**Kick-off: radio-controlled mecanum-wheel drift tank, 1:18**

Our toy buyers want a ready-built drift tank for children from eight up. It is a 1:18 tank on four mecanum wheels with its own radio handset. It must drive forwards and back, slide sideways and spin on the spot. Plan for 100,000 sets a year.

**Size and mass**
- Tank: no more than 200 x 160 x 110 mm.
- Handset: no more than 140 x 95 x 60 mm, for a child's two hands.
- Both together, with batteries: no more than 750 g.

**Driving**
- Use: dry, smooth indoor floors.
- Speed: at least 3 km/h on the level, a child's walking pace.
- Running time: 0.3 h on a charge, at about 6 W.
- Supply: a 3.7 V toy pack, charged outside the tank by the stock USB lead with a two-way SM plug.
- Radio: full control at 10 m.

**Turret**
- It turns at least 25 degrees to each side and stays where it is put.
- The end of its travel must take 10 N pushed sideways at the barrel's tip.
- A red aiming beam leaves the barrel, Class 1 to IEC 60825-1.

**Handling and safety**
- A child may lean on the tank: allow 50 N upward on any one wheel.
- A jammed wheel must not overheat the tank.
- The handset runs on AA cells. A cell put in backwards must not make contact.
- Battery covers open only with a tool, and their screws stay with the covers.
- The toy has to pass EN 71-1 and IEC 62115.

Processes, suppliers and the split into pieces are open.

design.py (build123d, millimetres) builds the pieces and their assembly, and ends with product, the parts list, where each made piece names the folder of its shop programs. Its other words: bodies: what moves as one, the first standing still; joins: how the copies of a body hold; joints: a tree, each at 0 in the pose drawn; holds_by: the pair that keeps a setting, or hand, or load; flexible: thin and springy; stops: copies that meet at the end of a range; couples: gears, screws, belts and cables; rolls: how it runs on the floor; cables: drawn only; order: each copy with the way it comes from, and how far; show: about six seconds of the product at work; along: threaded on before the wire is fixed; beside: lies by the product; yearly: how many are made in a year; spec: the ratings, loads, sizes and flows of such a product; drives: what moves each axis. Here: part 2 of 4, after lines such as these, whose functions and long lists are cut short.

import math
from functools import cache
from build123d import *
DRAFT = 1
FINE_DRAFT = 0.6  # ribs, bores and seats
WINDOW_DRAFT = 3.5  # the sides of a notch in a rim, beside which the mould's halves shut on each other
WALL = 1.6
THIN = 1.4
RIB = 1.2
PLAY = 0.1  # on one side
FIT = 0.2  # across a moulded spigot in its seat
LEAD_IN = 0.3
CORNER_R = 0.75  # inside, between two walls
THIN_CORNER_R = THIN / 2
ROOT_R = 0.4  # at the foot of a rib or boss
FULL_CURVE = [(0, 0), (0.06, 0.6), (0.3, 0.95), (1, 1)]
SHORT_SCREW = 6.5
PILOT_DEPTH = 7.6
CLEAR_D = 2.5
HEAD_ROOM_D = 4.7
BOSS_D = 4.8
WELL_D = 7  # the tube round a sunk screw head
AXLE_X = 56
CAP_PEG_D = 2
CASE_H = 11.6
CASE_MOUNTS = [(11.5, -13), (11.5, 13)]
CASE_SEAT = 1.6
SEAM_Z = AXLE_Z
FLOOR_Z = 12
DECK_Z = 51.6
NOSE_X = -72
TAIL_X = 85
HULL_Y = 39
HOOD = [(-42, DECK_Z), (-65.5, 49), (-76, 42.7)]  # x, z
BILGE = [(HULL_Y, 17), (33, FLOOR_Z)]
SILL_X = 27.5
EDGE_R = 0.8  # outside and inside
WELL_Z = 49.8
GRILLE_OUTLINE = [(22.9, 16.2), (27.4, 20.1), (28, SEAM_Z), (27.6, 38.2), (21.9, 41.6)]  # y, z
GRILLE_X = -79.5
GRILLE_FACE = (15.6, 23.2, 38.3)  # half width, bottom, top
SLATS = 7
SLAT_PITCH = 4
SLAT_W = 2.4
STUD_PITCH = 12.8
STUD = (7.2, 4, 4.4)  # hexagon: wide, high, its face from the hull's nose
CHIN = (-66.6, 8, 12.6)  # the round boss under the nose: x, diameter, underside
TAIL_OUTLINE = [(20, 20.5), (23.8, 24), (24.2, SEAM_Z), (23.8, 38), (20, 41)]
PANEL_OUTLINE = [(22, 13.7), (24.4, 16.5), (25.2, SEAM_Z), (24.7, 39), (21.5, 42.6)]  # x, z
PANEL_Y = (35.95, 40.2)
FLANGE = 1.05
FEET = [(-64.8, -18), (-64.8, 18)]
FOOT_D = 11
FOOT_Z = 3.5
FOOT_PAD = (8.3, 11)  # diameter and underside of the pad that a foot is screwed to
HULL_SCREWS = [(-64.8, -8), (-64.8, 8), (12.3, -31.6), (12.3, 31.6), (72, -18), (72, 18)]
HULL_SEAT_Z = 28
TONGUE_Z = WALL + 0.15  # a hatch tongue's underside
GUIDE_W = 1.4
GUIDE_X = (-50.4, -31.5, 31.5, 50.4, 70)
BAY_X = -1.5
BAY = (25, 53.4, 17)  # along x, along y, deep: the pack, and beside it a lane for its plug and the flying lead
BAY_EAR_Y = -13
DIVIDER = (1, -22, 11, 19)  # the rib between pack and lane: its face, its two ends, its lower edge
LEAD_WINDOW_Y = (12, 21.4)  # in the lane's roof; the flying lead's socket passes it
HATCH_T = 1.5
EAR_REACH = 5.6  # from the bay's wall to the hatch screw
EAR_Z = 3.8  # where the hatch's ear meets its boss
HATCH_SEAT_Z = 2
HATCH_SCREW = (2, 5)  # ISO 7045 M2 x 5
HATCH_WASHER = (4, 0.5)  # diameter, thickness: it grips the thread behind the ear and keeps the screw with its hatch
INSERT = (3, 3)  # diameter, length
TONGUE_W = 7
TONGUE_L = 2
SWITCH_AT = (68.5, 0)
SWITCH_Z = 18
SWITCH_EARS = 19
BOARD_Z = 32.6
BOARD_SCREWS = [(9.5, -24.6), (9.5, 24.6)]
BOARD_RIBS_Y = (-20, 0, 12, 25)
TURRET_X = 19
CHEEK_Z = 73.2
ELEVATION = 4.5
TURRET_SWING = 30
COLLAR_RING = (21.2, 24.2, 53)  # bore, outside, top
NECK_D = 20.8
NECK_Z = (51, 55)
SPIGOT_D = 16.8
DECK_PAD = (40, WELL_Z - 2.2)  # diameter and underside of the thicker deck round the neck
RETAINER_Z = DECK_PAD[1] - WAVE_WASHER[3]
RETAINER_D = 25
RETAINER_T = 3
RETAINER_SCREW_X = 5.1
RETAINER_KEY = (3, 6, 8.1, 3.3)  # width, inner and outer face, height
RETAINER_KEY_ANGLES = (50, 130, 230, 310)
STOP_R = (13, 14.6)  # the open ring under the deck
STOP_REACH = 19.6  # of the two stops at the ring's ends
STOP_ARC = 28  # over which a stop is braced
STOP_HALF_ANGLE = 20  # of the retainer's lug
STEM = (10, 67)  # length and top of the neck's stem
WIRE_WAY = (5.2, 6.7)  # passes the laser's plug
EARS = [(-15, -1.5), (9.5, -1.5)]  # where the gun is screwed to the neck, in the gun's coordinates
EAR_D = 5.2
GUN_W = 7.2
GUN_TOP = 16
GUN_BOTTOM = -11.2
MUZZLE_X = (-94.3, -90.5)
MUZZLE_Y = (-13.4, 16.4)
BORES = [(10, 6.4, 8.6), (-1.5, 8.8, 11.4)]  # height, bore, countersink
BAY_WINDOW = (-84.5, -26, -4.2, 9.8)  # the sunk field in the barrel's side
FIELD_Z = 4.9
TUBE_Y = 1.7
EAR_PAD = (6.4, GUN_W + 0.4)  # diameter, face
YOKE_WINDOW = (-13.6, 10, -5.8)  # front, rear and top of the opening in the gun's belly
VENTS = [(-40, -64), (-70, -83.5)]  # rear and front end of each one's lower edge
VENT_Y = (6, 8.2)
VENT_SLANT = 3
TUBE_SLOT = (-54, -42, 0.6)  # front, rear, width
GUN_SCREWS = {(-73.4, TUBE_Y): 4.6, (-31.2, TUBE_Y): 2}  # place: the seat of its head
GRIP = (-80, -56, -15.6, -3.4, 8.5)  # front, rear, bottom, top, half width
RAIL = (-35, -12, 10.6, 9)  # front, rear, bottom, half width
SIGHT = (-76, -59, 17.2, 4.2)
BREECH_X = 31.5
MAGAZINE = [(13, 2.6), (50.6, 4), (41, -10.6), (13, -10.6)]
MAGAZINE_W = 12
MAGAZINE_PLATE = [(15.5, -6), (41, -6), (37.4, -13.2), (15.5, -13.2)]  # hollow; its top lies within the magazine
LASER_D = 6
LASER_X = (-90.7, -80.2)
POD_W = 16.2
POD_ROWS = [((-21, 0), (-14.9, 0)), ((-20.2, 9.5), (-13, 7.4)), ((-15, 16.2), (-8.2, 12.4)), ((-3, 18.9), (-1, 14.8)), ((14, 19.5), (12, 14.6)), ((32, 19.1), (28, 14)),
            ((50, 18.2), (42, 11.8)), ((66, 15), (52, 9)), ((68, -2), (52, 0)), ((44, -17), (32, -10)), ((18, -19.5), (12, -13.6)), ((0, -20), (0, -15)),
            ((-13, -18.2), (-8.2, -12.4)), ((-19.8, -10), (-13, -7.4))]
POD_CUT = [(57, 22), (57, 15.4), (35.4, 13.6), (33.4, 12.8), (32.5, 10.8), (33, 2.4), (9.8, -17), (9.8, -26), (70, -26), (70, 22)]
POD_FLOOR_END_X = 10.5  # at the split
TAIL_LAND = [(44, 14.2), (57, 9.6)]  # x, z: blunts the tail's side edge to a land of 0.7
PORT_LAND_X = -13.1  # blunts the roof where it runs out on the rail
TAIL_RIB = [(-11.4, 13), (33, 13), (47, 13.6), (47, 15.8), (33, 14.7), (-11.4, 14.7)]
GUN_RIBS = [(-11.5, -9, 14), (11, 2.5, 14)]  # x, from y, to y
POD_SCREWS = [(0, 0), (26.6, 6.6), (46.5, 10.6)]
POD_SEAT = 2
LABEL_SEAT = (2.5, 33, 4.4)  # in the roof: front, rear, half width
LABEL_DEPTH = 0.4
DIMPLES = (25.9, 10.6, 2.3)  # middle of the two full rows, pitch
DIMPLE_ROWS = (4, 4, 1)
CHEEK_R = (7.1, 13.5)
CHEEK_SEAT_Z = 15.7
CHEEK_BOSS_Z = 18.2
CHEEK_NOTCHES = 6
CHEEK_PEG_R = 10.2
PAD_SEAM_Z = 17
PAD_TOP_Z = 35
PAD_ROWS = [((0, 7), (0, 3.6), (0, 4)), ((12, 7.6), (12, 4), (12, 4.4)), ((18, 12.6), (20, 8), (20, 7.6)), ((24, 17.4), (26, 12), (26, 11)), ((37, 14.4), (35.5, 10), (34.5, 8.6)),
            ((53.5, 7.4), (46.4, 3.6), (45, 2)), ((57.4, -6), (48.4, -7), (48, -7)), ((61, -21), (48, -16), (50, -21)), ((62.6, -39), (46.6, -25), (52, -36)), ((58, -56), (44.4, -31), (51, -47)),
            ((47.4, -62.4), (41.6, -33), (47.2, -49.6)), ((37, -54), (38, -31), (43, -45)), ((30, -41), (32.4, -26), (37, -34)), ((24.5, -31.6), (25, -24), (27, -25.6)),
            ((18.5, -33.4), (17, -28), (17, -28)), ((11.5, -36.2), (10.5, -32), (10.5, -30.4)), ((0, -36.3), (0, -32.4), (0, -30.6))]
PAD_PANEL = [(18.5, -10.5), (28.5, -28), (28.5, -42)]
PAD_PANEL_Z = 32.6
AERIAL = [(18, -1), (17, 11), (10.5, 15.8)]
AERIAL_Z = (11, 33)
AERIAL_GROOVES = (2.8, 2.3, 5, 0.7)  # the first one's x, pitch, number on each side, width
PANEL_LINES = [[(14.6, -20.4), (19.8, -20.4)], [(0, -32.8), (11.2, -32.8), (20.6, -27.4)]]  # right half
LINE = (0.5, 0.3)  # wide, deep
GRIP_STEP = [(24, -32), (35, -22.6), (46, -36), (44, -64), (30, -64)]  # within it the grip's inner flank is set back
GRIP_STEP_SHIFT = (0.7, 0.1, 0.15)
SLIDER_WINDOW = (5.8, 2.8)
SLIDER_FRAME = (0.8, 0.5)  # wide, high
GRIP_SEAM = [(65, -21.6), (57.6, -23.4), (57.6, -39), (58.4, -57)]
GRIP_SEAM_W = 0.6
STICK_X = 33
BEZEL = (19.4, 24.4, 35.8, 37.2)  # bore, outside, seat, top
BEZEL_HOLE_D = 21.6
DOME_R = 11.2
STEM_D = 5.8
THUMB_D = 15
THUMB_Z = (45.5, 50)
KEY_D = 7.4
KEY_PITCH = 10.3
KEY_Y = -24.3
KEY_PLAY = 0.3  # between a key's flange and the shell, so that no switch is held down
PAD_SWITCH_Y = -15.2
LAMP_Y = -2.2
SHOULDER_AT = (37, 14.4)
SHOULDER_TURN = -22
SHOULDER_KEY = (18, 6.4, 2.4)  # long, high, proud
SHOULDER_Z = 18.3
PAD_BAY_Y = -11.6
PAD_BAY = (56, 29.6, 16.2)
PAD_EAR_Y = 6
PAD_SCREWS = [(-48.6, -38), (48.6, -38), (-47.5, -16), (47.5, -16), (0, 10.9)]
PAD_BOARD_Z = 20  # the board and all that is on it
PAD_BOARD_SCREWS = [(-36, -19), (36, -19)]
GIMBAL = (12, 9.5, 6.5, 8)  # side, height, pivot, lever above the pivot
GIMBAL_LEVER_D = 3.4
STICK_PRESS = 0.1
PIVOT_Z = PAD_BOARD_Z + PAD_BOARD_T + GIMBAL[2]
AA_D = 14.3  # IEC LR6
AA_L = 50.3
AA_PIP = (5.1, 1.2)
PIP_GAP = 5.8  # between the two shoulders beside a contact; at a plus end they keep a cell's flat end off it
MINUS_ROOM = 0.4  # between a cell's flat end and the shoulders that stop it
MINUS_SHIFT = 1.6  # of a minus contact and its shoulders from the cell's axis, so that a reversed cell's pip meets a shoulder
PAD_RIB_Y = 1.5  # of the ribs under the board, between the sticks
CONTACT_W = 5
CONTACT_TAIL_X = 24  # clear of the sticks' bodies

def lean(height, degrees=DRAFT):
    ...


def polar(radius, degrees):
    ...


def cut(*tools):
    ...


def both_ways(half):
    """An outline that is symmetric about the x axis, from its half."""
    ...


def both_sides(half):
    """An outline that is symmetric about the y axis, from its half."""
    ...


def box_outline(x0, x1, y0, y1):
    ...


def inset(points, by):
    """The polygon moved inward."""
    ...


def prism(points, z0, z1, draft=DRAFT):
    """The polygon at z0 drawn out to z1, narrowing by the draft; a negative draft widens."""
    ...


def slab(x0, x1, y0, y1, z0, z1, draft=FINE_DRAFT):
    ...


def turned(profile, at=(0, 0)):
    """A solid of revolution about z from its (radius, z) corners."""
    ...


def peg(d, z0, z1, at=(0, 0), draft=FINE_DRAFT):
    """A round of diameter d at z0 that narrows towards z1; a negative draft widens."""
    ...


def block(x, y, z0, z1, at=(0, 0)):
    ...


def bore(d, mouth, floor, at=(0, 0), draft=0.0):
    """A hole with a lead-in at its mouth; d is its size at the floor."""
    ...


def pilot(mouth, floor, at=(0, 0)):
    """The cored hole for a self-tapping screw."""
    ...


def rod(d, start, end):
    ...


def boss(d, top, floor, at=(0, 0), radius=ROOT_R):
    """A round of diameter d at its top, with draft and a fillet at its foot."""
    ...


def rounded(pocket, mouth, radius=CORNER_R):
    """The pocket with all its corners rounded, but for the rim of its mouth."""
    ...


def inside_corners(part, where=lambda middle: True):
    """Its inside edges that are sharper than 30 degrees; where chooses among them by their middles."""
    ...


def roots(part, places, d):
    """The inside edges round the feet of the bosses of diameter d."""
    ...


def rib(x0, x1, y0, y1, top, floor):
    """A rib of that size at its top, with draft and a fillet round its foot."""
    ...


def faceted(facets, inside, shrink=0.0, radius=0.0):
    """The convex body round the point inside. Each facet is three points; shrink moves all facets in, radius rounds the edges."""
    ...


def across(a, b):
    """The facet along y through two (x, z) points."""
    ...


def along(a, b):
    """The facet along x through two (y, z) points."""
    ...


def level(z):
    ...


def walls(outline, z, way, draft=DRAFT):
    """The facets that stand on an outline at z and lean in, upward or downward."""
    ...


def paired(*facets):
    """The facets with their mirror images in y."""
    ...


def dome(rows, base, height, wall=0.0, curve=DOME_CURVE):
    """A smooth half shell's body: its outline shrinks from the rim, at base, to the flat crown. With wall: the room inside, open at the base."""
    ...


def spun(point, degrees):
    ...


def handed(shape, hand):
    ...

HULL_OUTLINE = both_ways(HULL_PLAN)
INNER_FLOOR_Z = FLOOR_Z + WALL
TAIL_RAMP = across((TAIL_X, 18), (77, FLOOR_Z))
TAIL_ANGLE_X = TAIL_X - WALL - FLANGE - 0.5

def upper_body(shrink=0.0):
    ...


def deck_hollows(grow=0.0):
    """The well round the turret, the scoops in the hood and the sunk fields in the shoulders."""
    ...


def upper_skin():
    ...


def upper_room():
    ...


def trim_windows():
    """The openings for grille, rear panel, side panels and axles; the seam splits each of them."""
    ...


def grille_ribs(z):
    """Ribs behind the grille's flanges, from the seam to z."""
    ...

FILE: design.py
def stop_ring():
    """Stiffens the deck. Each end is a braced box that stops the turret and saves the laser's leads."""
    (inner, outer), top, low, gap = STOP_R, DECK_PAD[1], RETAINER_Z - RETAINER_T, TURRET_SWING + STOP_HALF_ANGLE
    slope = lean(top - low, FINE_DRAFT)
    box = [polar(inner + 0.6, gap - 2), polar(STOP_REACH, gap - 2), polar(STOP_REACH, gap + STOP_ARC / 2), polar(STOP_REACH, gap + STOP_ARC), polar(inner + 0.6, gap + STOP_ARC)]
    stop = prism(box, top, low, FINE_DRAFT) - prism(inset([polar(inner, gap + 2), box[1], box[3], polar(inner, gap + STOP_ARC)], 2), low, top, FINE_DRAFT)
    with BuildPart() as ring:
        add([turned([(inner, low), (outer, low), (outer + slope, top), (inner - slope, top)]), stop, stop.mirror(Plane.XZ)])
        cut(prism(both_ways([polar(inner / 2, gap), polar(3 * outer, gap)]), top, low, -FINE_DRAFT))
    return ring.part


def make_upper_hull():
    with BuildPart() as inside:
        for at in HULL_SCREWS:
            add(peg(BOSS_D, HULL_SEAT_Z + THIN, 56, at, -FINE_DRAFT))
        add(grille_ribs(54))
        add(upper_body(WALL / 2) + slab(-80, 90, -36, 36, HULL_SEAT_Z, SEAM_Z - 0.5, 0), mode=Mode.INTERSECT)
        cut(*deck_hollows(WALL / 2))
    with BuildPart() as hull:
        add(upper_skin())
        cut(upper_room())
        add(inside.part)
        fillet(roots(hull.part, HULL_SCREWS, BOSS_D + 0.3), ROOT_R)
        cut(*trim_windows())
        for at in HULL_SCREWS:
            cut(pilot(HULL_SEAT_Z + THIN, 43, at))
        add([peg(DECK_PAD[0], DECK_PAD[1], WELL_Z - WALL + 0.2, (TURRET_X, 0), -30), Pos(TURRET_X, 0) * stop_ring()])
        fillet(inside_corners(hull.part, lambda middle: abs(middle.Z - DECK_PAD[1]) < 0.01 and math.dist((middle.X, middle.Y), (TURRET_X, 0)) < STOP_R[1] + 1), ROOT_R)
        fillet(roots(hull.part, [(TURRET_X, 0)], COLLAR_RING[1] + 0.8).filter_by_position(Axis.Z, WELL_Z - PLAY, WELL_Z + PLAY), ROOT_R)
        cut(bore(SPIGOT_D + FIT, NECK_Z[0], DECK_PAD[1], (TURRET_X, 0), FINE_DRAFT))
    return hull.part


def lower_body(shrink=0.0):
    facets = [level(SEAM_Z + 8), level(FLOOR_Z), *walls(HULL_OUTLINE, SEAM_Z, -1), across((NOSE_X, 14.6), (-62, FLOOR_Z)), TAIL_RAMP,
              *paired(along(*BILGE), ((NOSE_X, 30, 19.4), (NOSE_X, 24, 14.6), (-62, HULL_Y - 1, 17)))]
    sill = [level(SEAM_Z - 10), level(FLOOR_Z), *walls(box_outline(-SILL_X, SILL_X, -HULL_Y, HULL_Y), SEAM_Z, -1)]
    body = faceted(facets, (0, 0, 20), shrink, EDGE_R).split(Plane.XY.offset(SEAM_Z + bool(shrink)), Keep.BOTTOM)
    return body.fuse(faceted(sill, (0, 0, 16), shrink))


INSERT_BOSS_Z = EAR_Z + INSERT[1] + 0.4


def bay_body(size, ear_y):
    """A battery bay's outside, round the origin; the belly lies at z = 0."""
    x, y, ledge = size[0] / 2 + THIN, size[1] / 2 + THIN, HATCH_T + THIN
    with BuildPart() as body:
        add(slab(-x - THIN, x + THIN, -y - THIN, y + THIN, 0, ledge, 0))
        add(slab(-x, x, -y, y, ledge, size[2] + THIN))
        add(slab(x - 0.5, size[0] / 2 + EAR_REACH + 4.6, ear_y - 4.8, ear_y + 4.8, 0, EAR_Z + THIN, 2))
        add(peg(2 * INSERT[0], INSERT_BOSS_Z, ledge, (size[0] / 2 + EAR_REACH, ear_y), -FINE_DRAFT))
    return body.part


def bay_hollow(size, ear_y, radius=0.0):
    x, y, screw = size[0] / 2, size[1] / 2, (size[0] / 2 + EAR_REACH, ear_y)
    room = slab(-x, x, -y, y, HATCH_T, size[2])
    with BuildPart() as hollow:
        add(slab(-x - THIN, x + THIN, -y - THIN, y + THIN, -1, HATCH_T, 0))
        add(rounded(room, HATCH_T, radius) if radius else room)
        add(slab(x + THIN - 0.1, screw[0] + 3.3, ear_y - 3.4, ear_y + 3.4, -1, EAR_Z, 0))
        add(bore(INSERT[0], EAR_Z, INSERT_BOSS_Z, screw))
        for s in (-1, 1):
            add(slab(-x - THIN, -x + 0.1, s * y / 2 - TONGUE_W / 2 - 0.3, s * y / 2 + TONGUE_W / 2 + 0.3, 0, HATCH_T + THIN + 0.3, 0))
    return hollow.part


def tongue_slots(size):
    x, y = size[0] / 2 + THIN, size[1] / 2
    return [slab(-x - THIN - 1.5, -x, s * y / 2 - TONGUE_W / 2 - 0.3, s * y / 2 + TONGUE_W / 2 + 0.3, WALL, HATCH_T + THIN + 0.3, 0) for s in (-1, 1)]


def hatch(size, ear_y):
    """Two tongues hook over the floor, and a captive screw holds the ear to a brass insert."""
    x, y, screw = size[0] / 2 + THIN - 0.2, size[1] / 2 + THIN - 0.2, (size[0] / 2 + EAR_REACH, ear_y)
    with BuildPart() as lid:
        add(slab(-x, x, -y, y, HATCH_T, 0, 6))
        add(slab(x - 1, screw[0] + 3.1, ear_y - 3.2, ear_y + 3.2, HATCH_T, 0, 2))
        add(slab(x + 0.4, screw[0] + 3.1, ear_y - 3.2, ear_y + 3.2, HATCH_T, EAR_Z, 2))
        cut(peg(HATCH_WASHER[0] + 2 * FIT, HATCH_SEAT_Z, 0, screw, -DRAFT), peg(HATCH_SCREW[0] + 2 * FIT, HATCH_SEAT_Z, EAR_Z, screw, 0),
            peg(HATCH_WASHER[0] + PLAY, EAR_Z - HATCH_WASHER[1], EAR_Z, screw, -DRAFT))
        for s in (-1, 1):
            middle = s * size[1] / 4
            add(slab(-x - TONGUE_L, -x + 1.2, middle - TONGUE_W / 2, middle + TONGUE_W / 2, TONGUE_Z, WALL + RIB, 2))
            add(slab(-x, -x + 1.2, middle - TONGUE_W / 2, middle + TONGUE_W / 2, HATCH_T, TONGUE_Z, 0))
        for k in (-1, 0, 1):  # grip lines
            cut(slab(-x / 2, x / 2, ear_y + 2.4 * k - 0.5, ear_y + 2.4 * k + 0.5, 0, 0.3, 10))
    return lid.part


BAY_PLACE = Pos(BAY_X, 0, FLOOR_Z)
BAY_TOP_Z = FLOOR_Z + BAY[2] + THIN
SWITCH_SCREWS = [(SWITCH_AT[0], SWITCH_AT[1] + s * SWITCH_EARS / 2) for s in (-1, 1)]
CASE_POSTS = [(end * (AXLE_X - x), y) for end in (-1, 1) for x, y in CASE_MOUNTS]
CASE_POST_Z = SEAM_Z - CASE_SEAT
LANE_X = (DIVIDER[0] + RIB, BAY_X + BAY[0] / 2 - lean(BAY[2], FINE_DRAFT))


def make_battery_hatch():
    return hatch(BAY, BAY_EAR_Y)


def belly_hollows():
    """What is sunk into the lower hull from below."""
    (x, y), (face, start, end, edge), roof = SWITCH_AT, DIVIDER, BAY_TOP_Z - THIN
    wells = [tool for at in HULL_SCREWS for tool in (peg(HEAD_ROOM_D, HULL_SEAT_Z, FLOOR_Z - 1, at, -FINE_DRAFT), peg(CLEAR_D, HULL_SEAT_Z, HULL_SEAT_Z + THIN, at, 0))]
    bay = BAY_PLACE * bay_hollow(BAY, BAY_EAR_Y, CORNER_R) - slab(face, face + RIB, start, end, roof, edge)
    bay = bay.fillet(ROOT_R, bay.faces().sort_by(Axis.Z)[-1].inner_wires()[0].edges())
    return [bay - [peg(BOSS_D, roof, BOARD_Z - SHORT_SCREW - 0.5, at) for at in BOARD_SCREWS], slab(*LANE_X, *LEAD_WINDOW_Y, roof - 1, BAY_TOP_Z, 0),
            slab(x - 2.2, x + 2.2, y - 4.7, y + 4.7, FLOOR_Z, INNER_FLOOR_Z, 8), *wells, *(pilot(FOOT_PAD[1], FOOT_PAD[1] + SHORT_SCREW - 0.7, at) for at in FEET),
            *(peg(2.8, FLOOR_Z, CASE_POST_Z - PILOT_DEPTH - THIN, at) for at in CASE_POSTS)]


def tail_angles():
    """Two angles behind the rear panel's flanges, with fillets on the floor's ramp."""
    front, rear, inner, outer = TAIL_ANGLE_X - 6, TAIL_ANGLE_X, 23.2, 37
    with BuildPart() as angle:
        add(slab(front - 1, rear + 1, inner - 1, outer + 1, FLOOR_Z, SEAM_Z, 0) - faceted([TAIL_RAMP], (0, 0, SEAM_Z), WALL))
        add(prism([(front, inner), (rear, inner), (rear, outer), (rear - RIB, outer), (rear - RIB, inner + WALL), (front, inner + WALL)], SEAM_Z, FLOOR_Z, -FINE_DRAFT))
        fillet(inside_corners(angle.part), ROOT_R)
        add(slab(front, rear - PLAY, inner, inner + WALL, SEAM_Z, TAIL_OUTLINE[3][1]))
    return [angle.part, angle.part.mirror(Plane.XZ)]


def make_lower_hull():
    side, flange = HULL_Y - WALL, PANEL_Y[0] - PLAY
    with BuildPart() as inside:
        add([*grille_ribs(FLOOR_Z), *tail_angles()])
        for s in (-1, 1):
            for x in GUIDE_X:
                add(slab(x - WALL / 2, x + WALL / 2, s * (side - GUIDE_W), s * HULL_Y, SEAM_Z, FLOOR_Z, -0.55))
            for x in (-23, 23):  # behind the side panels
                add(rib(x - 3, x + 3, s * (flange - WALL), s * (flange - PLAY), SEAM_Z - CASE_H - 0.4, INNER_FLOOR_Z))
            for x in (-22.6, 22.6):  # under the motors; the switch's leads pass between them
                add(slab(x - RIB / 2, x + RIB / 2, s * 3, s * 28, SEAM_Z - CASE_H, FLOOR_Z, -FINE_DRAFT))
            add(slab(10.2, 12.2, s * (BAY[1] / 2 + 0.5), s * (HULL_SCREWS[3][1] - 2.6), BAY_TOP_Z - 0.4, FLOOR_Z, -FINE_DRAFT))  # ties a screw well to the bay
        for at in HULL_SCREWS:
            add(peg(WELL_D + 0.1, SEAM_Z, FLOOR_Z, at, -FINE_DRAFT))
        for at in FEET:
            add(peg(BOSS_D, FOOT_PAD[1] + SHORT_SCREW + 0.7, FLOOR_Z, at, -FINE_DRAFT))
        add(lower_body(WALL / 2) + slab(TAIL_ANGLE_X - 7, TAIL_X, -30, 30, SEAM_Z, DECK_Z, 0), mode=Mode.INTERSECT)
    with BuildPart() as hull:
        add([lower_body(), peg(CHIN[1], CHIN[2], CHIN[2] + 2.2, (CHIN[0], 0), -25)])
        cut(lower_body(WALL))
        add(inside.part)
        floor = hull.faces().filter_by_position(Axis.Z, INNER_FLOOR_Z - PLAY, INNER_FLOOR_Z + PLAY).sort_by(Face.area)[-1]
        fillet([edge for foot in floor.inner_wires() for edge in foot.edges()], ROOT_R)
        fillet(roots(hull.part, HULL_SCREWS[:2], WELL_D + 0.4), ROOT_R)
        for s in (-1, 1):
            for x in GUIDE_X:  # tips that guide the upper hull
                add(Plane.YZ * prism([(s * (side - GUIDE_W), SEAM_Z), (s * (side - PLAY), SEAM_Z), (s * (side - 0.25), SEAM_Z + 1.5), (s * (side - GUIDE_W + 0.02), SEAM_Z + 1.5)], x - WALL / 2, x + WALL / 2, 0))
        for at in FEET:
            add(peg(FOOT_PAD[0], FOOT_PAD[1], INNER_FLOOR_Z + 0.4, at, -FINE_DRAFT))
        add(BAY_PLACE * bay_body(BAY, BAY_EAR_Y))
        cut(*(BAY_PLACE * slot for slot in tongue_slots(BAY)))
        for y in BOARD_RIBS_Y:
            add(slab(-12.4, -5, y - RIB / 2, y + RIB / 2, BAY_TOP_Z, BOARD_Z))
        for at in BOARD_SCREWS:
            add(peg(BOSS_D, BOARD_Z, BAY_TOP_Z, at, -FINE_DRAFT))
        fillet(inside_corners(hull.part, lambda middle: abs(middle.Z - BAY_TOP_Z) < PLAY and abs(middle.Y) < BAY[1] / 2 + 1 and abs(middle.X - BAY_X) < BAY[0] / 2 + 1), ROOT_R)
        for at in BOARD_SCREWS:
            cut(pilot(BOARD_Z, BOARD_Z - SHORT_SCREW + 0.7, at))
        for at in HULL_SCREWS:
            cut(bore(BOSS_D + FIT, SEAM_Z, HULL_SEAT_Z + THIN, at))
        for at, top in (*((at, CASE_POST_Z) for at in CASE_POSTS), *((at, SWITCH_Z + 1.5) for at in SWITCH_SCREWS)):
            add(boss(BOSS_D, top, INNER_FLOOR_Z, at))
            cut(pilot(top, max(top - PILOT_DEPTH, INNER_FLOOR_Z - 0.6), at))
        cut(*belly_hollows(), *trim_windows())
    return hull.part


def make_nose_foot():
    r, socket, top = FOOT_D / 2, (FOOT_PAD[0] + FIT) / 2, FOOT_PAD[1]
    with BuildPart() as foot:
        add(turned([(0, FOOT_Z), (r - 1.6, FOOT_Z), (r - 0.6, FOOT_Z + 0.5), (r - 0.15, FOOT_Z + 1.6), (r, FLOOR_Z), (socket + 0.1, FLOOR_Z), (socket, top), (0, top)]))
        cut(peg(HEAD_ROOM_D, top - THIN, FOOT_Z, draft=-DRAFT), peg(CLEAR_D, top - THIN, top, draft=0))  # screw well
    return foot.part


# ---- Black trim: x along the face, y up, z outward ----

def trim_flanges(outline, z0, z1, reach):
    """Two ears that stand behind the hull's wall."""
    (x0, y0), (x1, y1) = outline[1], outline[3]
    return [slab(s * (min(x0, x1) - RIB), s * (outline[2][0] + reach), y0 + 1, y1 - 0.5, z0, z1, 0) for s in (-1, 1)]


GRILLE_BACK = -WALL - FLANGE - 0.35


def grille_body(shrink=0.0):
    """z = 0 is the hull's nose."""
    (xa, ya), (xb, yb), _, (xc, yc), (xd, yd) = GRILLE_OUTLINE
    (half, low, high), front = GRILLE_FACE, NOSE_X - GRILLE_X
    right = [((xb, yb, 0), (xc, yc, 0), (half, high, front)), ((xc, yc, 0), (xd, yd, 0), (half, high - 1.4, front)), ((xa, ya, 0), (xb, yb, 0), (half, low + 1.4, front))]
    facets = [level(front), level(GRILLE_BACK - 2 * shrink), along((ya, 0), (low, front)), along((yd, NOSE_X - HOOD[2][0]), (high, front)), *right,
              *(tuple((-x, y, z) for x, y, z in facet) for facet in right), *walls(inset(both_sides(GRILLE_OUTLINE), PLAY), GRILLE_BACK + 1, 1, FINE_DRAFT)]
    return faceted(facets, (0, SEAM_Z, 2), shrink)


def make_grille():
    (half, low, high), front = GRILLE_FACE, NOSE_X - GRILLE_X
    field = both_sides([(half - 2.2, low + 1), (half - 1, low + 2.2), (half - 1, high - 2.2), (half - 2.2, high - 1)])
    with BuildPart() as grille:
        add(grille_body())
        wide, tall, proud = STUD
        with Locations((0, GRILLE_OUTLINE[0][1] + 0.2 + tall / 2)), GridLocations(STUD_PITCH, 0, 3, 1):
            add(prism(both_sides([(wide / 2 - 1.4, -tall / 2), (wide / 2, 0), (wide / 2 - 1.4, tall / 2)]), 0, proud, 3))
        add(trim_flanges(GRILLE_OUTLINE, GRILLE_BACK, GRILLE_BACK + FLANGE, 0.9))
        cut(grille_body(THIN) - slab(-30, 30, 0, 50, front - 3.2, front, 0))
        cut(prism(field, front, front - 1.9, 8))
        with GridLocations(SLAT_PITCH, 0, SLATS, 1):
            add(prism(both_sides([(0.5, low + 1.5), (SLAT_W / 2 + 0.1, low + 2.4), (SLAT_W / 2 + 0.1, high - 2.4), (0.5, high - 1.5)]), front - 1.9, front - 0.1, 14))
    return grille.part


def make_rear_panel():
    """Three level bars stand on its raised face"""
    outline = inset(both_sides(TAIL_OUTLINE), PLAY)
    with BuildPart() as panel:
        add(prism(outline, GRILLE_BACK, 0))
        add(prism(inset(outline, lean(GRILLE_BACK)), 0, 1.2, 40))
        add(trim_flanges(TAIL_OUTLINE, GRILLE_BACK, GRILLE_BACK + FLANGE, 1.3))
        cut(prism(inset(outline, THIN), GRILLE_BACK, -0.2))
        with Locations((0, SEAM_Z)), GridLocations(0, SLAT_PITCH, 1, 3):
            add(slab(-16, 16, -SLAT_W / 2, SLAT_W / 2, 1.2, 2, 30))
    return panel.part


def make_side_panel():
    """z = 0 is its back."""
    outline, front, top = inset(both_sides(PANEL_OUTLINE), PLAY), PANEL_Y[1] - PANEL_Y[0], PANEL_OUTLINE[-1][1]
    bevel = along((top - 5.6, front), (top, front - 1.3))
    facets = [level(front), bevel, *walls(outline, 0, 1)]
    with BuildPart() as panel:
        add(faceted([*facets, level(0)], (0, SEAM_Z, 1)))
        add(trim_flanges(PANEL_OUTLINE, 0, FLANGE, 0.8))
        cut(faceted([*facets, level(-3)], (0, SEAM_Z, 1), THIN))
        add(prism(both_sides([(13, 17), (19, 25), (13, 33)]), front, front + 0.4, 40))
        add(prism([(-9, 25), (0, 19.5), (9, 25), (0, 30.5)], front + 0.4, front + 0.7, 40))
        with Locations((0, 25.5)), GridLocations(43.6, 18.6, 2, 2):  # rivet heads
            add(peg(2.8, front, front + 0.6, draft=20))
            cut(peg(1.1, front + 0.6, front + 0.2, draft=10))
    return panel.part


# ---- Turret: x along the bore, y up, z outward from the split. The halves are drawn as left ones; the right ones are mirrored and take the screw heads ----

UPRIGHT = Rot(0, 0, ELEVATION)  # turns what stands upright on the deck into the gun's coordinates
POD_FLOOR_Y = NECK_Z[1] + FIT - CHEEK_Z
YOKE_W = GUN_W - THIN - 0.05  # half the width of the neck's head, which the gun's halves are screwed to


def gun_section(x, top, bottom, wide, bevel):
    """Half the barrel's section: bevelled above, round below."""
    def at(y, z):
        return x, y, z
    round_from = min(bottom + wide, top - bevel - 0.5)
    shoulder = [at(bottom, 0), at(top, 0), at(top - lean(wide - bevel, 1.5), wide - bevel), at(top - bevel, wide), at(round_from, wide)]
    belly = Edge.make_three_point_arc(shoulder[-1], at(round_from - 0.68 * (round_from - bottom), 0.68 * wide), shoulder[0])
    return Wire([*Wire.make_polygon(shoulder, close=False).edges(), belly])


def gun_run(x0, x1, top, bottom, wide, bevel):
    """A length of that section, with draft on both ends."""
    return Solid.extrude(Face(gun_section(x0 - 1, top, bottom, wide, bevel)), (x1 - x0 + 2, 0, 0)) & slab(x0, x1, -30, 30, 0, 15, DRAFT)


def rail_run(x0, x1, grow=0.0):
    _, _, bottom, wide = RAIL
    section = [(bottom - grow, 0), (GUN_TOP + grow, 0), (GUN_TOP + grow - 0.2, wide - 1.7 + grow / 2), (GUN_TOP - 1.7 + grow / 2, wide + grow), (bottom + 1.4, wide + grow), (bottom + 0.2 - grow, wide - 0.6 + grow)]
    return (Plane.YZ * prism(section, x0 - 1, x1 + 1, 0)) & slab(x0, x1, -30, 30, 0, 15, 8)


def sunk_field(grow=0.0):
    front, rear, low, high = BAY_WINDOW
    outline = [(front, low - 1.6), (GRIP[0] + 1, low - 4.4), (GRIP[0] + 7, low + 1), (rear, low + 0.4), (rear, high - 2), (rear - 2, high), (front, high - 0.6)]
    return prism(inset(outline, 0.4 - grow), FIELD_Z - grow, 11, -8)


@cache
def gun_skin():
    front, rear, bottom, top, wide = GRIP
    back, nose = MUZZLE_X[1], BAY_WINDOW[0]
    with BuildPart() as muzzle:
        with BuildSketch(Plane.YZ.offset(MUZZLE_X[0])):
            with Locations((sum(MUZZLE_Y) / 2, -0.4)):
                SlotOverall(MUZZLE_Y[1] - MUZZLE_Y[0], 2 * GUN_W + 1.4)
        extrude(amount=back - MUZZLE_X[0])
        chamfer(muzzle.faces().sort_by(Axis.X)[0].edges(), 0.8)
        add(slab(MUZZLE_X[0], back + 1, -20, 20, 0, 9, DRAFT), mode=Mode.INTERSECT)
    with BuildPart() as skin:
        add(gun_run(SIGHT[0] + 2, BREECH_X, GUN_TOP, GUN_BOTTOM, GUN_W, 1.8))
        add(Solid.make_loft([gun_section(back - 0.5, GUN_TOP - 0.4, GUN_BOTTOM - 1.2, GUN_W, 4.2), gun_section(SIGHT[0] + 2.5, GUN_TOP, GUN_BOTTOM, GUN_W, 1.8)], True))
        add(muzzle.part)
        add(rail_run(*RAIL[:2]))
        sight = [level(SIGHT[3]), level(-2), *walls(box_outline(*SIGHT[:2], GUN_TOP - 1.3, SIGHT[2]), 0, 1, 3)]
        add(faceted(sight, (SIGHT[0] + 2, GUN_TOP, 1), 0, EDGE_R).split(Plane.XY, Keep.TOP))
        add(gun_run(front, rear, top, bottom, wide, 0.8) & prism([(front + 7, top + 0.5), (rear + 1, top + 0.5), (rear + 1, -20), (front - 1, -20), (front - 1, top - 6)], 0, 10, 2))
        add(gun_run(-24.5, -19, BAY_WINDOW[3] - 0.6, GUN_BOTTOM - 0.5, GUN_W + 0.6, 1.6))  # root collar
        add(prism(MAGAZINE, 0, MAGAZINE_W, 2))
        add(prism(MAGAZINE_PLATE, 0, MAGAZINE_W - 1, 4))
        cut(sunk_field())
        for x0, x1, d in ((nose, -55, 6.6), (-55, BAY_WINDOW[1], 8.4)):  # the tube in the sunk field
            add(rod(d, (x0 - 0.6, TUBE_Y, GUN_W - 0.1 - d / 2), (x1, TUBE_Y, GUN_W - 0.1 - d / 2)) & slab(-90, 0, -10, 10, FIELD_Z - 0.5, 10, 0))
        cut(slab(*TUBE_SLOT[:2], TUBE_Y - TUBE_SLOT[2] / 2, TUBE_Y + TUBE_SLOT[2] / 2, GUN_W - 0.5, GUN_W, -10))
        cut(slab(back + 0.1, back + 0.7, -20, 20, 1, 10, -DRAFT) - gun_run(back - 1, back + 2, GUN_TOP - 0.7, GUN_BOTTOM - 0.9, GUN_W - 0.3, 4.1))  # groove behind the muzzle
        for x in (-67, -61):  # the grip's grooves widen to notches at its top
            groove = [(x - 0.9, -20), (x + 0.9, -20), (x + 0.9, top - 4.8), (x + 1.7, top - 3.8), (x + 1.7, top + 1), (x - 1.7, top + 1), (x - 1.7, top - 3.8), (x - 0.9, top - 4.8)]
            cut(prism(groove, 1, 10, -DRAFT) - gun_run(front, rear, top + 2, bottom + 0.7, wide - 0.7, 0.8))
        for x in (-50, -42, -34):
            cut(slab(x - 0.7, x + 0.7, -20, -5.8, 1, 10, -DRAFT) - gun_run(-60, -20, 0, GUN_BOTTOM + 0.4, GUN_W - 0.4, 0.8))
    return skin.part


def gun_vents():
    low, high = VENT_Y
    return [prism([(rear, low), (rear - VENT_SLANT, high), (max(front - VENT_SLANT, VENTS[-1][1]), high), (front, low)], FIELD_Z, 2, 3) for rear, front in VENTS]


@cache
def gun_room():
    front, rear, bottom, top, wide = GRIP
    pockets = [gun_run(SIGHT[0], BREECH_X - THIN, GUN_TOP - THIN, GUN_BOTTOM + THIN, GUN_W - THIN, 1.2),
               gun_run(MUZZLE_X[1] - 0.3, SIGHT[0] + 1, GUN_TOP - THIN - 0.4, GUN_BOTTOM + THIN - 0.4, GUN_W - THIN - 0.1, 3.6),
               gun_run(front + 4, rear - THIN, top - 3, bottom + THIN + 0.7, wide - THIN - 0.7, 0.5),
               slab(RAIL[0] + 2, RAIL[1] - 2, RAIL[2] + THIN, GUN_TOP - THIN - 0.6, 0, RAIL[3] - 2, DRAFT), prism(inset(MAGAZINE, THIN), 0, MAGAZINE_W - THIN, 2),
               prism(inset(MAGAZINE_PLATE, THIN), 0, MAGAZINE_W - 1 - THIN, 4)]
    with BuildPart() as room:
        add([rounded(pocket.solid(), 0, THIN_CORNER_R) for pocket in pockets])
        cut(sunk_field(THIN))
    return room.part


def screw_post(at, roof, seat, heads, draft=-FINE_DRAFT):
    """A boss with its pilot hole, or on the screws' side a well whose rim centres that boss."""
    if not heads:
        return peg(BOSS_D, 0, roof, at, draft), [pilot(0, roof - 0.8, at)]
    return peg(WELL_D, -1, roof, at, draft), [peg(HEAD_ROOM_D, seat, 20, at, -FINE_DRAFT), peg(CLEAR_D, 0, seat, at, 0), bore(BOSS_D + FIT, -1, 0, at)]


def gun_bores():
    """The two muzzles and the way of the beam."""
    face, tools = MUZZLE_X[0], []
    for (y, d, sink), depth in zip(BORES, (4, 2.3)):
        tools.append(Plane.YZ * turned([(0, face - 1), (sink / 2, face - 1), (sink / 2, face + 0.1), (d / 2, face + 0.7), (d / 2 - 0.1, face + depth), (0, face + depth)], (y, 0)))
    return [*tools, rod(LASER_D - 1.6, (face, BORES[1][0], 0), (LASER_X[1] + 2, BORES[1][0], 0))]


def gun_half(heads):
    y = BORES[1][0]
    with BuildPart() as gun:
        add(gun_skin())
        cut(gun_room(), *gun_vents())
        for x in (LASER_X[0] + 3, LASER_X[1] - 2.6, LASER_X[1] + 0.1 + RIB / 2):  # the laser's cradle and rear stop
            add(slab(x - RIB / 2, x + RIB / 2, y - 4.4, y + 4.4, 0, FIELD_Z - 0.6 if x > BAY_WINDOW[0] - THIN else GUN_W - 0.8, -FINE_DRAFT))
        cut(rod(LASER_D + 0.04, (LASER_X[0] - PLAY, y, 0), (LASER_X[1] + PLAY, y, 0)), *gun_bores())
        for at, seat in GUN_SCREWS.items():
            post, holes = screw_post(at, FIELD_Z + (0 if heads else 1.2), seat, heads)
            add(post)
            fillet(inside_corners(gun.part, lambda middle: abs(middle.Z - FIELD_Z + THIN) < PLAY and math.dist((middle.X, middle.Y), at) < WELL_D / 2 + PLAY), ROOT_R)
            cut(*holes)
        front, rear, top = YOKE_WINDOW
        cut(slab(front, rear, GUN_BOTTOM - 1, top, 0, GUN_W + 1), slab(EARS[0][0] - 3, EARS[1][0] + 3, top - 0.4, 0, 0, GUN_W - THIN))
        for at in EARS:
            add(peg(EAR_PAD[0], EAR_PAD[1], GUN_W - 0.9, at, -DRAFT))
            cut(peg(CLEAR_D, 0, EAR_PAD[1], at, 0))
        for at in POD_SCREWS[:2]:  # the pod's posts pass through
            cut(peg((WELL_D if heads else BOSS_D) + 0.4, 1, MAGAZINE_W + 1, at, 0))
    return handed(gun.part, -1 if heads else 1)


def make_gun_left_half():
    return gun_half(False)


def make_gun_right_half():
    return gun_half(True)


def under_pod(rise=0.0):
    """All that lies below the pod's flat floor."""
    return UPRIGHT * slab(-40, 40, -40, POD_FLOOR_Y + rise - lean(2), -2, 25, -DRAFT)


def pod_openings():
    """The cut-away tail, the port for the barrel and the notch for the neck."""
    port = [gun_run(-26, -6, GUN_TOP + PLAY, GUN_BOTTOM - 0.6, GUN_W + 0.75, 1.8), rail_run(-26, RAIL[1] + 0.4, 0.15), slab(-26, PORT_LAND_X, GUN_TOP - 1, GUN_TOP + 2, 0, GUN_W)]
    notch = UPRIGHT * slab(-STEM[0] / 2 - 0.6, STEM[0] / 2 + 0.6, POD_FLOOR_Y - 1, POD_FLOOR_Y + 3, 0, YOKE_W + 0.3, WINDOW_DRAFT)
    behind_floor = faceted([across((POD_FLOOR_END_X, 0), (POD_FLOOR_END_X + lean(1, WINDOW_DRAFT), 1))], (BREECH_X, 0, 0))
    return [prism(POD_CUT, 0, POD_W + 3) & behind_floor, *port, notch]


def cheek_boss(wall=0.0):
    r, top = CHEEK_R[0] - PLAY - wall, CHEEK_BOSS_Z - wall
    return turned([(0, 14), (r, 14), (r - 0.1, top - 0.7), (r - 0.8, top), (0, top)])

def label_seat(top=22):
    """The sunk field in the roof, and the room above it."""
    with BuildPart() as seat:
        add(slab(*LABEL_SEAT[:2], 16, top, -0.5, LABEL_SEAT[2], 0))
        cut(dome(POD_ROWS, 0, POD_W, LABEL_DEPTH))
    return seat.part


@cache
def pod_shell():
    with BuildPart() as room:
        add(dome(POD_ROWS, 0, POD_W, WALL))
        cut(under_pod(WALL), slab(49, 70, -30, 30, -2, 20, -DRAFT))
        add(cheek_boss(WALL + 0.2))
    with BuildPart() as lines:  # panel lines
        add([slab(-24, -12, 6.2, 6.8, 7, 18, -3), slab(2, 30, 13.3, 13.9, 9, 18, -3)])
        cut(dome(POD_ROWS, 0, POD_W, 0.3))
    with BuildPart() as pod:
        add(dome(POD_ROWS, 0, POD_W))
        cut(under_pod(), lines.part, label_seat())
        cut(peg(2 * CHEEK_R[1] + 2 * PLAY, CHEEK_SEAT_Z, POD_W + 1, draft=-50))
        add(cheek_boss())
        cut(room.part)
        beside_gun = [(-12, GUN_W + 0.3), (BREECH_X, GUN_W + 0.3), (BREECH_X + 4, GUN_W - 0.8), (POD_SCREWS[2][0], 1.1), (50, 1.1), (50, POD_W), (-12, POD_W)]
        add(prism(TAIL_RIB, 0, POD_W, -FINE_DRAFT) & (Plane.XZ * prism(beside_gun, -20, 0, 0)) & dome(POD_ROWS, 0, POD_W, WALL / 2))  # stiffens the tail
        cut(*pod_openings())
        add(faceted([across(*TAIL_LAND)], (0, 0, 0)), mode=Mode.INTERSECT)
        for x, y0, y1 in GUN_RIBS:  # bear on the gun's side
            add(rib(x, x + RIB, y0, y1, GUN_W + 0.05, POD_W - WALL) & dome(POD_ROWS, 0, POD_W, WALL / 2))
        x, y, pitch = DIMPLES
        with Locations([(x + (column - 1.5) * pitch, y - (row - 0.5) * pitch) for row, count in enumerate(DIMPLE_ROWS) for column in range(count)]):
            cut(peg(1.1, POD_W + 0.1, POD_W - 0.5, draft=10))
        with PolarLocations(CHEEK_PEG_R, 3, 90):
            cut(bore(CAP_PEG_D + FIT, CHEEK_SEAT_Z, POD_W - WALL - 0.5))
    return pod.part


def pod_half(heads):
    x, y = POD_SCREWS[2]
    with BuildPart() as pod:
        add(pod_shell())
        add(slab(x - RIB, x + RIB, y + 2, 15, 1.1, 11))  # ties the tail post to the roof
        add(slab(x - RIB, x + RIB, 14.7, 20, 1.1, POD_W, -FINE_DRAFT) & dome(POD_ROWS, 0, POD_W, WALL / 2))
        for at, roof, draft in zip(POD_SCREWS, (CHEEK_BOSS_Z - 0.8, POD_W - 0.8, 11), (-FINE_DRAFT, -FINE_DRAFT, FINE_DRAFT)):
            post, holes = screw_post(at, roof, POD_SEAT, heads, draft)
            add(post)
            cut(*holes)
        fillet(roots(pod.part, POD_SCREWS[:2], (WELL_D if heads else BOSS_D) + 0.3).sort_by(Edge.length)[-2:], ROOT_R)
    return handed(pod.part, -1 if heads else 1)


def make_pod_left_shell():
    return pod_half(False)


def make_pod_right_shell():
    return pod_half(True)


def make_cheek_ring():
    inner, outer = CHEEK_R
    with BuildPart() as ring:
        add(turned([(inner, CHEEK_SEAT_Z), (outer, CHEEK_SEAT_Z), (outer - 0.1, CHEEK_SEAT_Z + 1.2), (inner + 1.6, CHEEK_SEAT_Z + 2.2), (inner + 0.5, CHEEK_SEAT_Z + 2.2), (inner + 0.1, CHEEK_SEAT_Z + 1.6)]))
        with PolarLocations(0, CHEEK_NOTCHES, 30):
            cut(slab(outer - 4, outer - 1, -1.6, 1.6, CHEEK_SEAT_Z + 1, CHEEK_SEAT_Z + 3, -10))
        with PolarLocations(CHEEK_PEG_R, 3, 90):
            add(peg(CAP_PEG_D, CHEEK_SEAT_Z, CHEEK_SEAT_Z - 2))
    return ring.part


def wire_way(z0, z1):
    return slab(-WIRE_WAY[0] / 2, WIRE_WAY[0] / 2, -WIRE_WAY[1] / 2, WIRE_WAY[1] / 2, z0, z1)


NECK_EARS = [(x, CHEEK_Z + y) for x, y in (spun(ear, -ELEVATION) for ear in EARS)]


def neck_yoke():
    """The stem and its two arms: x along the gun, y up, z across."""
    (xa, za), (xb, zb) = NECK_EARS
    half, top, root = STEM[0] / 2, STEM[1], STEM[1] - 6
    outline = [(-half, NECK_Z[1] - 1), (-half, root), (xa - 1.2, za - 1.9), (xa + 0.8, za + 1.6), (0.6 - half, top),
               (half - 0.6, top), (xb - 1, zb + 1.4), (xb + 1.4, zb - 1.6), (half, root + 1), (half, NECK_Z[1] - 1)]
    pocket = [(-half - 0.1, root + 2.2), (-half - 0.1, top - 1.5), (xa + 3.8, za - 2.5), (xa + 3.8, za - 4)]
    with BuildPart() as yoke:
        for s in (-1, 1):
            add([prism(outline, 0, s * YOKE_W, FINE_DRAFT), *(peg(EAR_D, 0, s * YOKE_W, at) for at in NECK_EARS)])
            cut(prism(pocket, s * YOKE_W, s * RIB / 2, FINE_DRAFT), *(pilot(s * YOKE_W, 0, at) for at in NECK_EARS))
    return yoke.part


def make_turret_neck():
    """Stands upright on the turret's axis."""
    (seat, top), bore_r, (key_w, key_in, _, key_h) = NECK_Z, SPIGOT_D / 2 - THIN, RETAINER_KEY
    yoke = Plane.XZ * neck_yoke()
    with BuildPart() as neck:
        add(turned([(bore_r, RETAINER_Z), (SPIGOT_D / 2 - LEAD_IN, RETAINER_Z), (SPIGOT_D / 2 - 0.05, RETAINER_Z + LEAD_IN), (SPIGOT_D / 2, seat), (NECK_D / 2, seat),
                    (NECK_D / 2 - 0.1, top - 0.6), (NECK_D / 2 - 0.4, top - 0.3), (0, top + 0.2), (0, top - WALL), (bore_r - 0.1, top - WALL)]))
        add(yoke)
        for s in (-1, 1):
            add(peg(BOSS_D - 0.2, RETAINER_Z, top - 1, (s * RETAINER_SCREW_X, 0), -FINE_DRAFT))
            cut(pilot(RETAINER_Z, top - 1.8, (s * RETAINER_SCREW_X, 0)))
        for angle in RETAINER_KEY_ANGLES:
            cut(Rot(0, 0, angle) * slab(key_in, NECK_D / 2, -(key_w + FIT) / 2, (key_w + FIT) / 2, RETAINER_Z, RETAINER_Z + key_h + FIT))
        cut(wire_way(top - WALL, STEM[1]))
    return neck.part


def make_neck_retainer():
    low, (key_w, key_in, key_out, key_h), reach = RETAINER_Z - RETAINER_T, RETAINER_KEY, RETAINER_SCREW_X + HEAD_ROOM_D / 2
    with BuildPart() as retainer:
        add(peg(RETAINER_D, RETAINER_Z, low, draft=2))
        add(prism(both_ways([polar(STOP_R[0] - 1.5, STOP_HALF_ANGLE), polar(STOP_REACH - 0.4, STOP_HALF_ANGLE)]), RETAINER_Z, low, FINE_DRAFT))  # stop lug
        cut(wire_way(low, RETAINER_Z), slab(-reach, reach, -HEAD_ROOM_D / 2, HEAD_ROOM_D / 2, RETAINER_Z - WALL, low, -DRAFT))
        for angle in RETAINER_KEY_ANGLES:  # keys into the spigot
            add(Rot(0, 0, angle) * slab(key_in, key_out, -key_w / 2, key_w / 2, RETAINER_Z, RETAINER_Z + key_h))
        for s in (-1, 1):
            cut(peg(CLEAR_D, low, RETAINER_Z, (s * RETAINER_SCREW_X, 0), 0))
    return retainer.part


# ---- Handset, in its own coordinates ----

def pad_rows(crown):
    right = [(row[0], row[crown]) for row in PAD_ROWS]
    return [*right, *(((-a, b), (-c, d)) for (a, b), (c, d) in right[-2:0:-1])]


def shoulder_plane(s):
    """x along a shoulder key, y up, z out of the handset."""
    out = polar(1, 90 + s * SHOULDER_TURN)
    return Plane((s * SHOULDER_AT[0], SHOULDER_AT[1], SHOULDER_Z), x_dir=(-out[1], out[0], 0), z_dir=(*out, 0))


SHOULDER_SEAT = -2.4
SHOULDER_SEAT_T = 2  # reaches into the wall along its whole length


def shoulder_windows():
    long, high, _ = SHOULDER_KEY
    low, top, seam = -high / 2 - 0.15, high / 2 + 0.15, PAD_SEAM_Z - SHOULDER_Z
    outline = both_sides([(long / 2 + 0.2, low), (long / 2 + 0.15 + lean(top - seam, WINDOW_DRAFT), seam), (long / 2 + 0.15, top)])
    behind = slab(-long / 2 - 1.7, long / 2 + 1.7, low, top, SHOULDER_SEAT, SHOULDER_SEAT - 1.8, 0)
    return [shoulder_plane(s) * tool for s in (-1, 1) for tool in (prism(outline, SHOULDER_SEAT, 4, 0), behind)]


def shoulder_seats(z):
    """Flat faces for the keys' flanges, from the seam toward z."""
    half = SHOULDER_KEY[0] / 2
    corners = [[tuple(shoulder_plane(s).from_local_coords((u, 0, w)))[:2] for u, w in box_outline(-half - 2, half + 2, SHOULDER_SEAT, SHOULDER_SEAT + SHOULDER_SEAT_T)] for s in (-1, 1)]
    return [prism(outline, PAD_SEAM_Z, z, -FINE_DRAFT) for outline in corners]


def aerial_housing(z, wall=0.0):
    way = math.copysign(1, z - PAD_SEAM_Z)
    return prism(inset(both_sides(AERIAL), wall), PAD_SEAM_Z - way * bool(wall), z - way * wall, 3)


def key_panel(grow=0.0):
    return prism(inset(both_sides(PAD_PANEL), -grow), PAD_PANEL_Z - grow, PAD_TOP_Z + 2, -20)


def stick_pads(wall=0.0):
    top = BEZEL[2] - wall
    return [turned([(0, 26), (13.4 - wall, 26), (13.2 - wall, top - 1.3), (12.5 - 0.8 * wall, top), (0, top)], (s * STICK_X, 0)) for s in (-1, 1)]


def top_room(wall):
    with BuildPart() as room:
        add(dome(pad_rows(1), PAD_SEAM_Z, PAD_TOP_Z - PAD_SEAM_Z, wall))
        add([aerial_housing(AERIAL_Z[1], wall), *stick_pads(wall)])
        cut(key_panel(wall))
    return room.part


KEYS = [(k * KEY_PITCH, KEY_Y) for k in (-1, 0, 1)]


def pad_top_holes():
    return [*(peg(BEZEL_HOLE_D, 30, BEZEL[2] + 1, (s * STICK_X, 0), 0) for s in (-1, 1)), *(bore(KEY_D + 0.4, PAD_PANEL_Z - WALL, PAD_PANEL_Z, at) for at in KEYS),
            block(*SLIDER_WINDOW, PAD_PANEL_Z - WALL - 0.5, PAD_PANEL_Z + 1, (0, PAD_SWITCH_Y)), peg(3.3, 32, PAD_TOP_Z + 0.5, (0, LAMP_Y), 0)]


PAD_SEAT_Z = PAD_SEAM_Z - 3


def make_handset_top_shell():
    body = dome(pad_rows(1), PAD_SEAM_Z, PAD_TOP_Z - PAD_SEAM_Z)
    with BuildPart() as seam:  # the line round a grip's flank: a groove up the slope, then a notch with a level floor along it
        up, along_flank = GRIP_SEAM[:2], GRIP_SEAM[1:]
        line = [*up, (up[1][0] - GRIP_SEAM_W, up[1][1]), *((x - GRIP_SEAM_W, y + LINE[0]) for x, y in up[::-1])]
        add(prism(line, PAD_SEAM_Z + 1, PAD_TOP_Z, 0))
        cut(dome(pad_rows(1), PAD_SEAM_Z, PAD_TOP_Z - PAD_SEAM_Z, 0.35))
        for a, b in zip(along_flank, along_flank[1:]):
            upright = Face(Wire.make_polygon([(*a, PAD_SEAM_Z + 1), (*b, PAD_SEAM_Z + 1), (*b, PAD_TOP_Z), (*a, PAD_TOP_Z)]))
            extrude(upright - body, GRIP_SEAM_W, (1, 0, 0), both=True)
    with BuildPart() as step:
        add(prism(GRIP_STEP, PAD_SEAM_Z + 1, PAD_TOP_Z + 1, -DRAFT))
        cut(Pos(GRIP_STEP_SHIFT) * body)
    first, pitch, count, wide = AERIAL_GROOVES
    with BuildPart() as grooves:  # over the aerial's housing and down its front
        with Locations([(s * (first + k * pitch), 0) for s in (-1, 1) for k in range(count)]):
            add(slab(-wide / 2, wide / 2, 2, 17, PAD_SEAM_Z + 1, AERIAL_Z[1] + 1, -FINE_DRAFT))
        cut(aerial_housing(AERIAL_Z[1], 0.4))
    with BuildPart() as lines:
        for line in PANEL_LINES:
            strip = prism([*line, *((x, y + LINE[0]) for x, y in line[::-1])], PAD_PANEL_Z - LINE[1], PAD_PANEL_Z + 0.1, 0)
            add([strip, strip.mirror(Plane.YZ)])
    with BuildPart() as shell:
        add(body)
        cut(seam.part, step.part, *(mirror(tool.part, Plane.YZ, mode=Mode.PRIVATE) for tool in (seam, step)))
        add([aerial_housing(AERIAL_Z[1]) - grooves.part, *stick_pads()])
        cut(key_panel(), lines.part)
        x, y = (side / 2 + SLIDER_FRAME[0] for side in SLIDER_WINDOW)
        add(slab(-x, x, PAD_SWITCH_Y - y, PAD_SWITCH_Y + y, PAD_PANEL_Z, PAD_PANEL_Z + SLIDER_FRAME[1], 20))
        cut(top_room(WALL))
        with BuildPart(mode=Mode.PRIVATE) as posts:
            for at in PAD_SCREWS:
                add(peg(BOSS_D, PAD_SEAT_Z + THIN, PAD_TOP_Z, at, -FINE_DRAFT))
            add([*shoulder_seats(PAD_TOP_Z), slab(-2.1, 2.1, PAD_SCREWS[-1][1] + 1.2, 15, PAD_SEAM_Z, PAD_TOP_Z, -FINE_DRAFT)])
            add(top_room(WALL / 2) + slab(-70, 70, -70, 30, PAD_SEAT_Z, PAD_SEAM_Z - 0.5, 0), mode=Mode.INTERSECT)
        add(posts.part)
        for at in PAD_SCREWS:
            cut(pilot(PAD_SEAT_Z + THIN, 26.6, at))
        cut(*pad_top_holes(), *shoulder_windows())
    return shell.part


PAD_BAY_PLACE = Pos(0, PAD_BAY_Y)
PAD_ROOF_Z = PAD_BAY[2] + THIN
CONTACT_X = PAD_BAY[0] / 2 - 0.2
CELL_Y = [PAD_BAY_Y + s * (AA_D + 0.3) / 2 for s in (-1, 1)]
CELL_Z = HATCH_T + 0.15 + AA_D / 2
PLUS_ENDS = list(zip((-1, 1), CELL_Y))  # the way that each cell points
MINUS_ENDS = [(-s, y + s * MINUS_SHIFT) for s, y in PLUS_ENDS]
CELL_ENDS = sorted(PLUS_ENDS + MINUS_ENDS)


def bottom_body(wall=0.0):
    return dome(pad_rows(2), PAD_SEAM_Z, -PAD_SEAM_Z, wall, FULL_CURVE)


def cell_shoulders():
    """Two ribs beside each contact, which stop the cell before the leaf is overbent. At a plus end only the pip passes between them."""
    wall, roof, low = PAD_BAY[0] / 2 + 0.5, PAD_BAY[2], CELL_Z - 5
    ribs = []
    for s, y in CELL_ENDS:
        face = AA_L / 2 + (PLAY - AA_PIP[1] if (s, y) in PLUS_ENDS else MINUS_ROOM)
        outline = [(s * face, roof), (s * (face + lean(roof - low - 1.5, FINE_DRAFT)), low + 1.5), (s * (face + 1.5), low), (s * wall, low), (s * wall, roof)]
        for side in (-1, 1):
            ribs.append((Plane.XZ * prism(outline, -40, 40, 0)) & slab(0, s * 40, y + side * PIP_GAP / 2, y + side * (PIP_GAP / 2 + RIB), roof, low))
    return ribs


def polarity_signs():
    """A plus and a minus, sunk in the bay's roof at the ends of each cell"""
    x, roof, depth = AA_L / 2 - 7, PAD_BAY[2], 0.3
    return [sign for s, y in PLUS_ENDS for sign in (block(5, 1.2, roof, roof + depth, (-s * x, y)), block(5, 1.2, roof, roof + depth, (s * x, y)) + block(1.2, 5, roof, roof + depth, (s * x, y)))]


def pad_hollows():
    """What is sunk into the bottom shell from below."""
    wells = [tool for at in PAD_SCREWS for tool in (peg(HEAD_ROOM_D, PAD_SEAT_Z, -1, at, -FINE_DRAFT), peg(CLEAR_D, PAD_SEAT_Z, PAD_SEAT_Z + THIN, at, 0))]
    slots = [slab(s * (CONTACT_TAIL_X - 0.4), s * (CONTACT_X + 0.03), y - CONTACT_W / 2 - FIT, y + CONTACT_W / 2 + FIT, PAD_BAY[2] - 0.1, PAD_ROOF_Z, 0) for s, y in CELL_ENDS]
    return [PAD_BAY_PLACE * bay_hollow(PAD_BAY, PAD_EAR_Y) - cell_shoulders(), *wells, *slots, *polarity_signs()]


def battery_box():
    x, y = PAD_BAY[0] / 2 + 2 * THIN + 0.2, PAD_BAY[1] / 2 + 2 * THIN + 0.2
    return PAD_BAY_PLACE * slab(-x, x, -y, y, 0, 12, -DRAFT)


def make_handset_bottom_shell():
    with BuildPart() as shell:
        add(bottom_body())
        add([aerial_housing(AERIAL_Z[0]), battery_box()])
        cut(bottom_body(WALL))
        cut(aerial_housing(AERIAL_Z[0], WALL))
        with BuildPart(mode=Mode.PRIVATE) as wells:
            for at in PAD_SCREWS[:-1]:
                add(peg(WELL_D + 0.3, PAD_SEAM_Z, 0, at, -FINE_DRAFT))
            add(shoulder_seats(0))
            add(bottom_body(WALL / 2), mode=Mode.INTERSECT)
            add(peg(WELL_D + 0.3, PAD_SEAM_Z, AERIAL_Z[0] + 1, PAD_SCREWS[-1], -FINE_DRAFT))
        add([wells.part, PAD_BAY_PLACE * bay_body(PAD_BAY, PAD_EAR_Y)])
        add(slab(-15, 15, 4, 6, 2, AERIAL_Z[0] + WALL, 0))  # joins the bay to the front wall
        cut(*(PAD_BAY_PLACE * slot for slot in tongue_slots(PAD_BAY)))
        for at in PAD_SCREWS:
            cut(bore(BOSS_D + FIT, PAD_SEAM_Z, PAD_SEAT_Z + THIN, at))
        for at in PAD_BOARD_SCREWS:
            add(peg(BOSS_D, PAD_BOARD_Z, 1, at, -FINE_DRAFT))
            cut(pilot(PAD_BOARD_Z, 5, at))
        for x0, x1, y in ((-14, 14, KEY_Y), (-24, -14, PAD_RIB_Y), (14, 24, PAD_RIB_Y)):  # under the board
            add(slab(x0, x1, y - RIB / 2, y + RIB / 2, PAD_ROOF_Z, PAD_BOARD_Z))
        cut(*pad_hollows(), *shoulder_windows())
    return shell.part


def make_handset_hatch():
    return hatch(PAD_BAY, PAD_EAR_Y)


def make_stick_bezel():
    inner, outer, seat, top = BEZEL[0] / 2, BEZEL[1] / 2, BEZEL[2], BEZEL[3]
    spigot = (BEZEL_HOLE_D - FIT) / 2
    with BuildPart() as bezel:
        add(turned([(inner + 0.1, seat - 1), (spigot - 0.1, seat - 1), (spigot, seat - 0.7), (spigot, seat), (outer, seat), (outer - 0.1, top - 0.4), (outer - 0.5, top), (inner + 0.4, top), (inner, seat)]))
    return bezel.part


STEM_TOP = THUMB_Z[0] + THIN - PIVOT_Z


def make_stick():
    """The origin is its pivot."""
    with BuildPart() as stick:
        with BuildSketch(Plane.XZ):
            with BuildLine():
                RadiusArc((0, DOME_R), polar(DOME_R, 14), DOME_R)
                RadiusArc((0, DOME_R - RIB), (math.sqrt((DOME_R - RIB) ** 2 - polar(DOME_R, 14)[1] ** 2), polar(DOME_R, 14)[1]), DOME_R - RIB)
                Line(polar(DOME_R, 14), (math.sqrt((DOME_R - RIB) ** 2 - polar(DOME_R, 14)[1] ** 2), polar(DOME_R, 14)[1]))
                Line((0, DOME_R - RIB), (0, DOME_R))
            make_face()
        revolve(axis=Axis.Z)
        add([peg(STEM_D, STEM_TOP, DOME_R - 1, draft=-FINE_DRAFT), peg(STEM_D, 4.6, DOME_R - 1, draft=-FINE_DRAFT)])
        cut(bore(GIMBAL_LEVER_D - STICK_PRESS, 4.6, GIMBAL[3]), pilot(STEM_TOP, GIMBAL[3]))
    return stick.part


THUMB_SEAT_Z = THUMB_Z[0] + THIN + 1.1


def make_thumb_cap():
    (low, top), r, socket = THUMB_Z, THUMB_D / 2, STEM_D / 2 + 0.06
    with BuildPart() as cap:
        add(turned([(socket + 0.1, low), (socket + RIB, low), (socket + RIB + 0.1, low + 2.4), (r - 2, low + 2.4), (r - 1.9, low), (r - 0.9, low), (r, low + 1.6), (r - 0.1, top - 1.1), (r - 1, top), (r - 1.8, top), (HEAD_ROOM_D / 2 + 0.1, top - 0.6), (HEAD_ROOM_D / 2, THUMB_SEAT_Z),
                    (CLEAR_D / 2, THUMB_SEAT_Z), (CLEAR_D / 2, low + THIN), (socket, low + THIN)]))
    return cap.part


TACT_H = 7
BUTTON_D = 3.5
KEY_SOCKET = 2.4  # how far a face key reaches down over its button
KEY_FLANGE_Z = PAD_PANEL_Z - WALL - KEY_PLAY
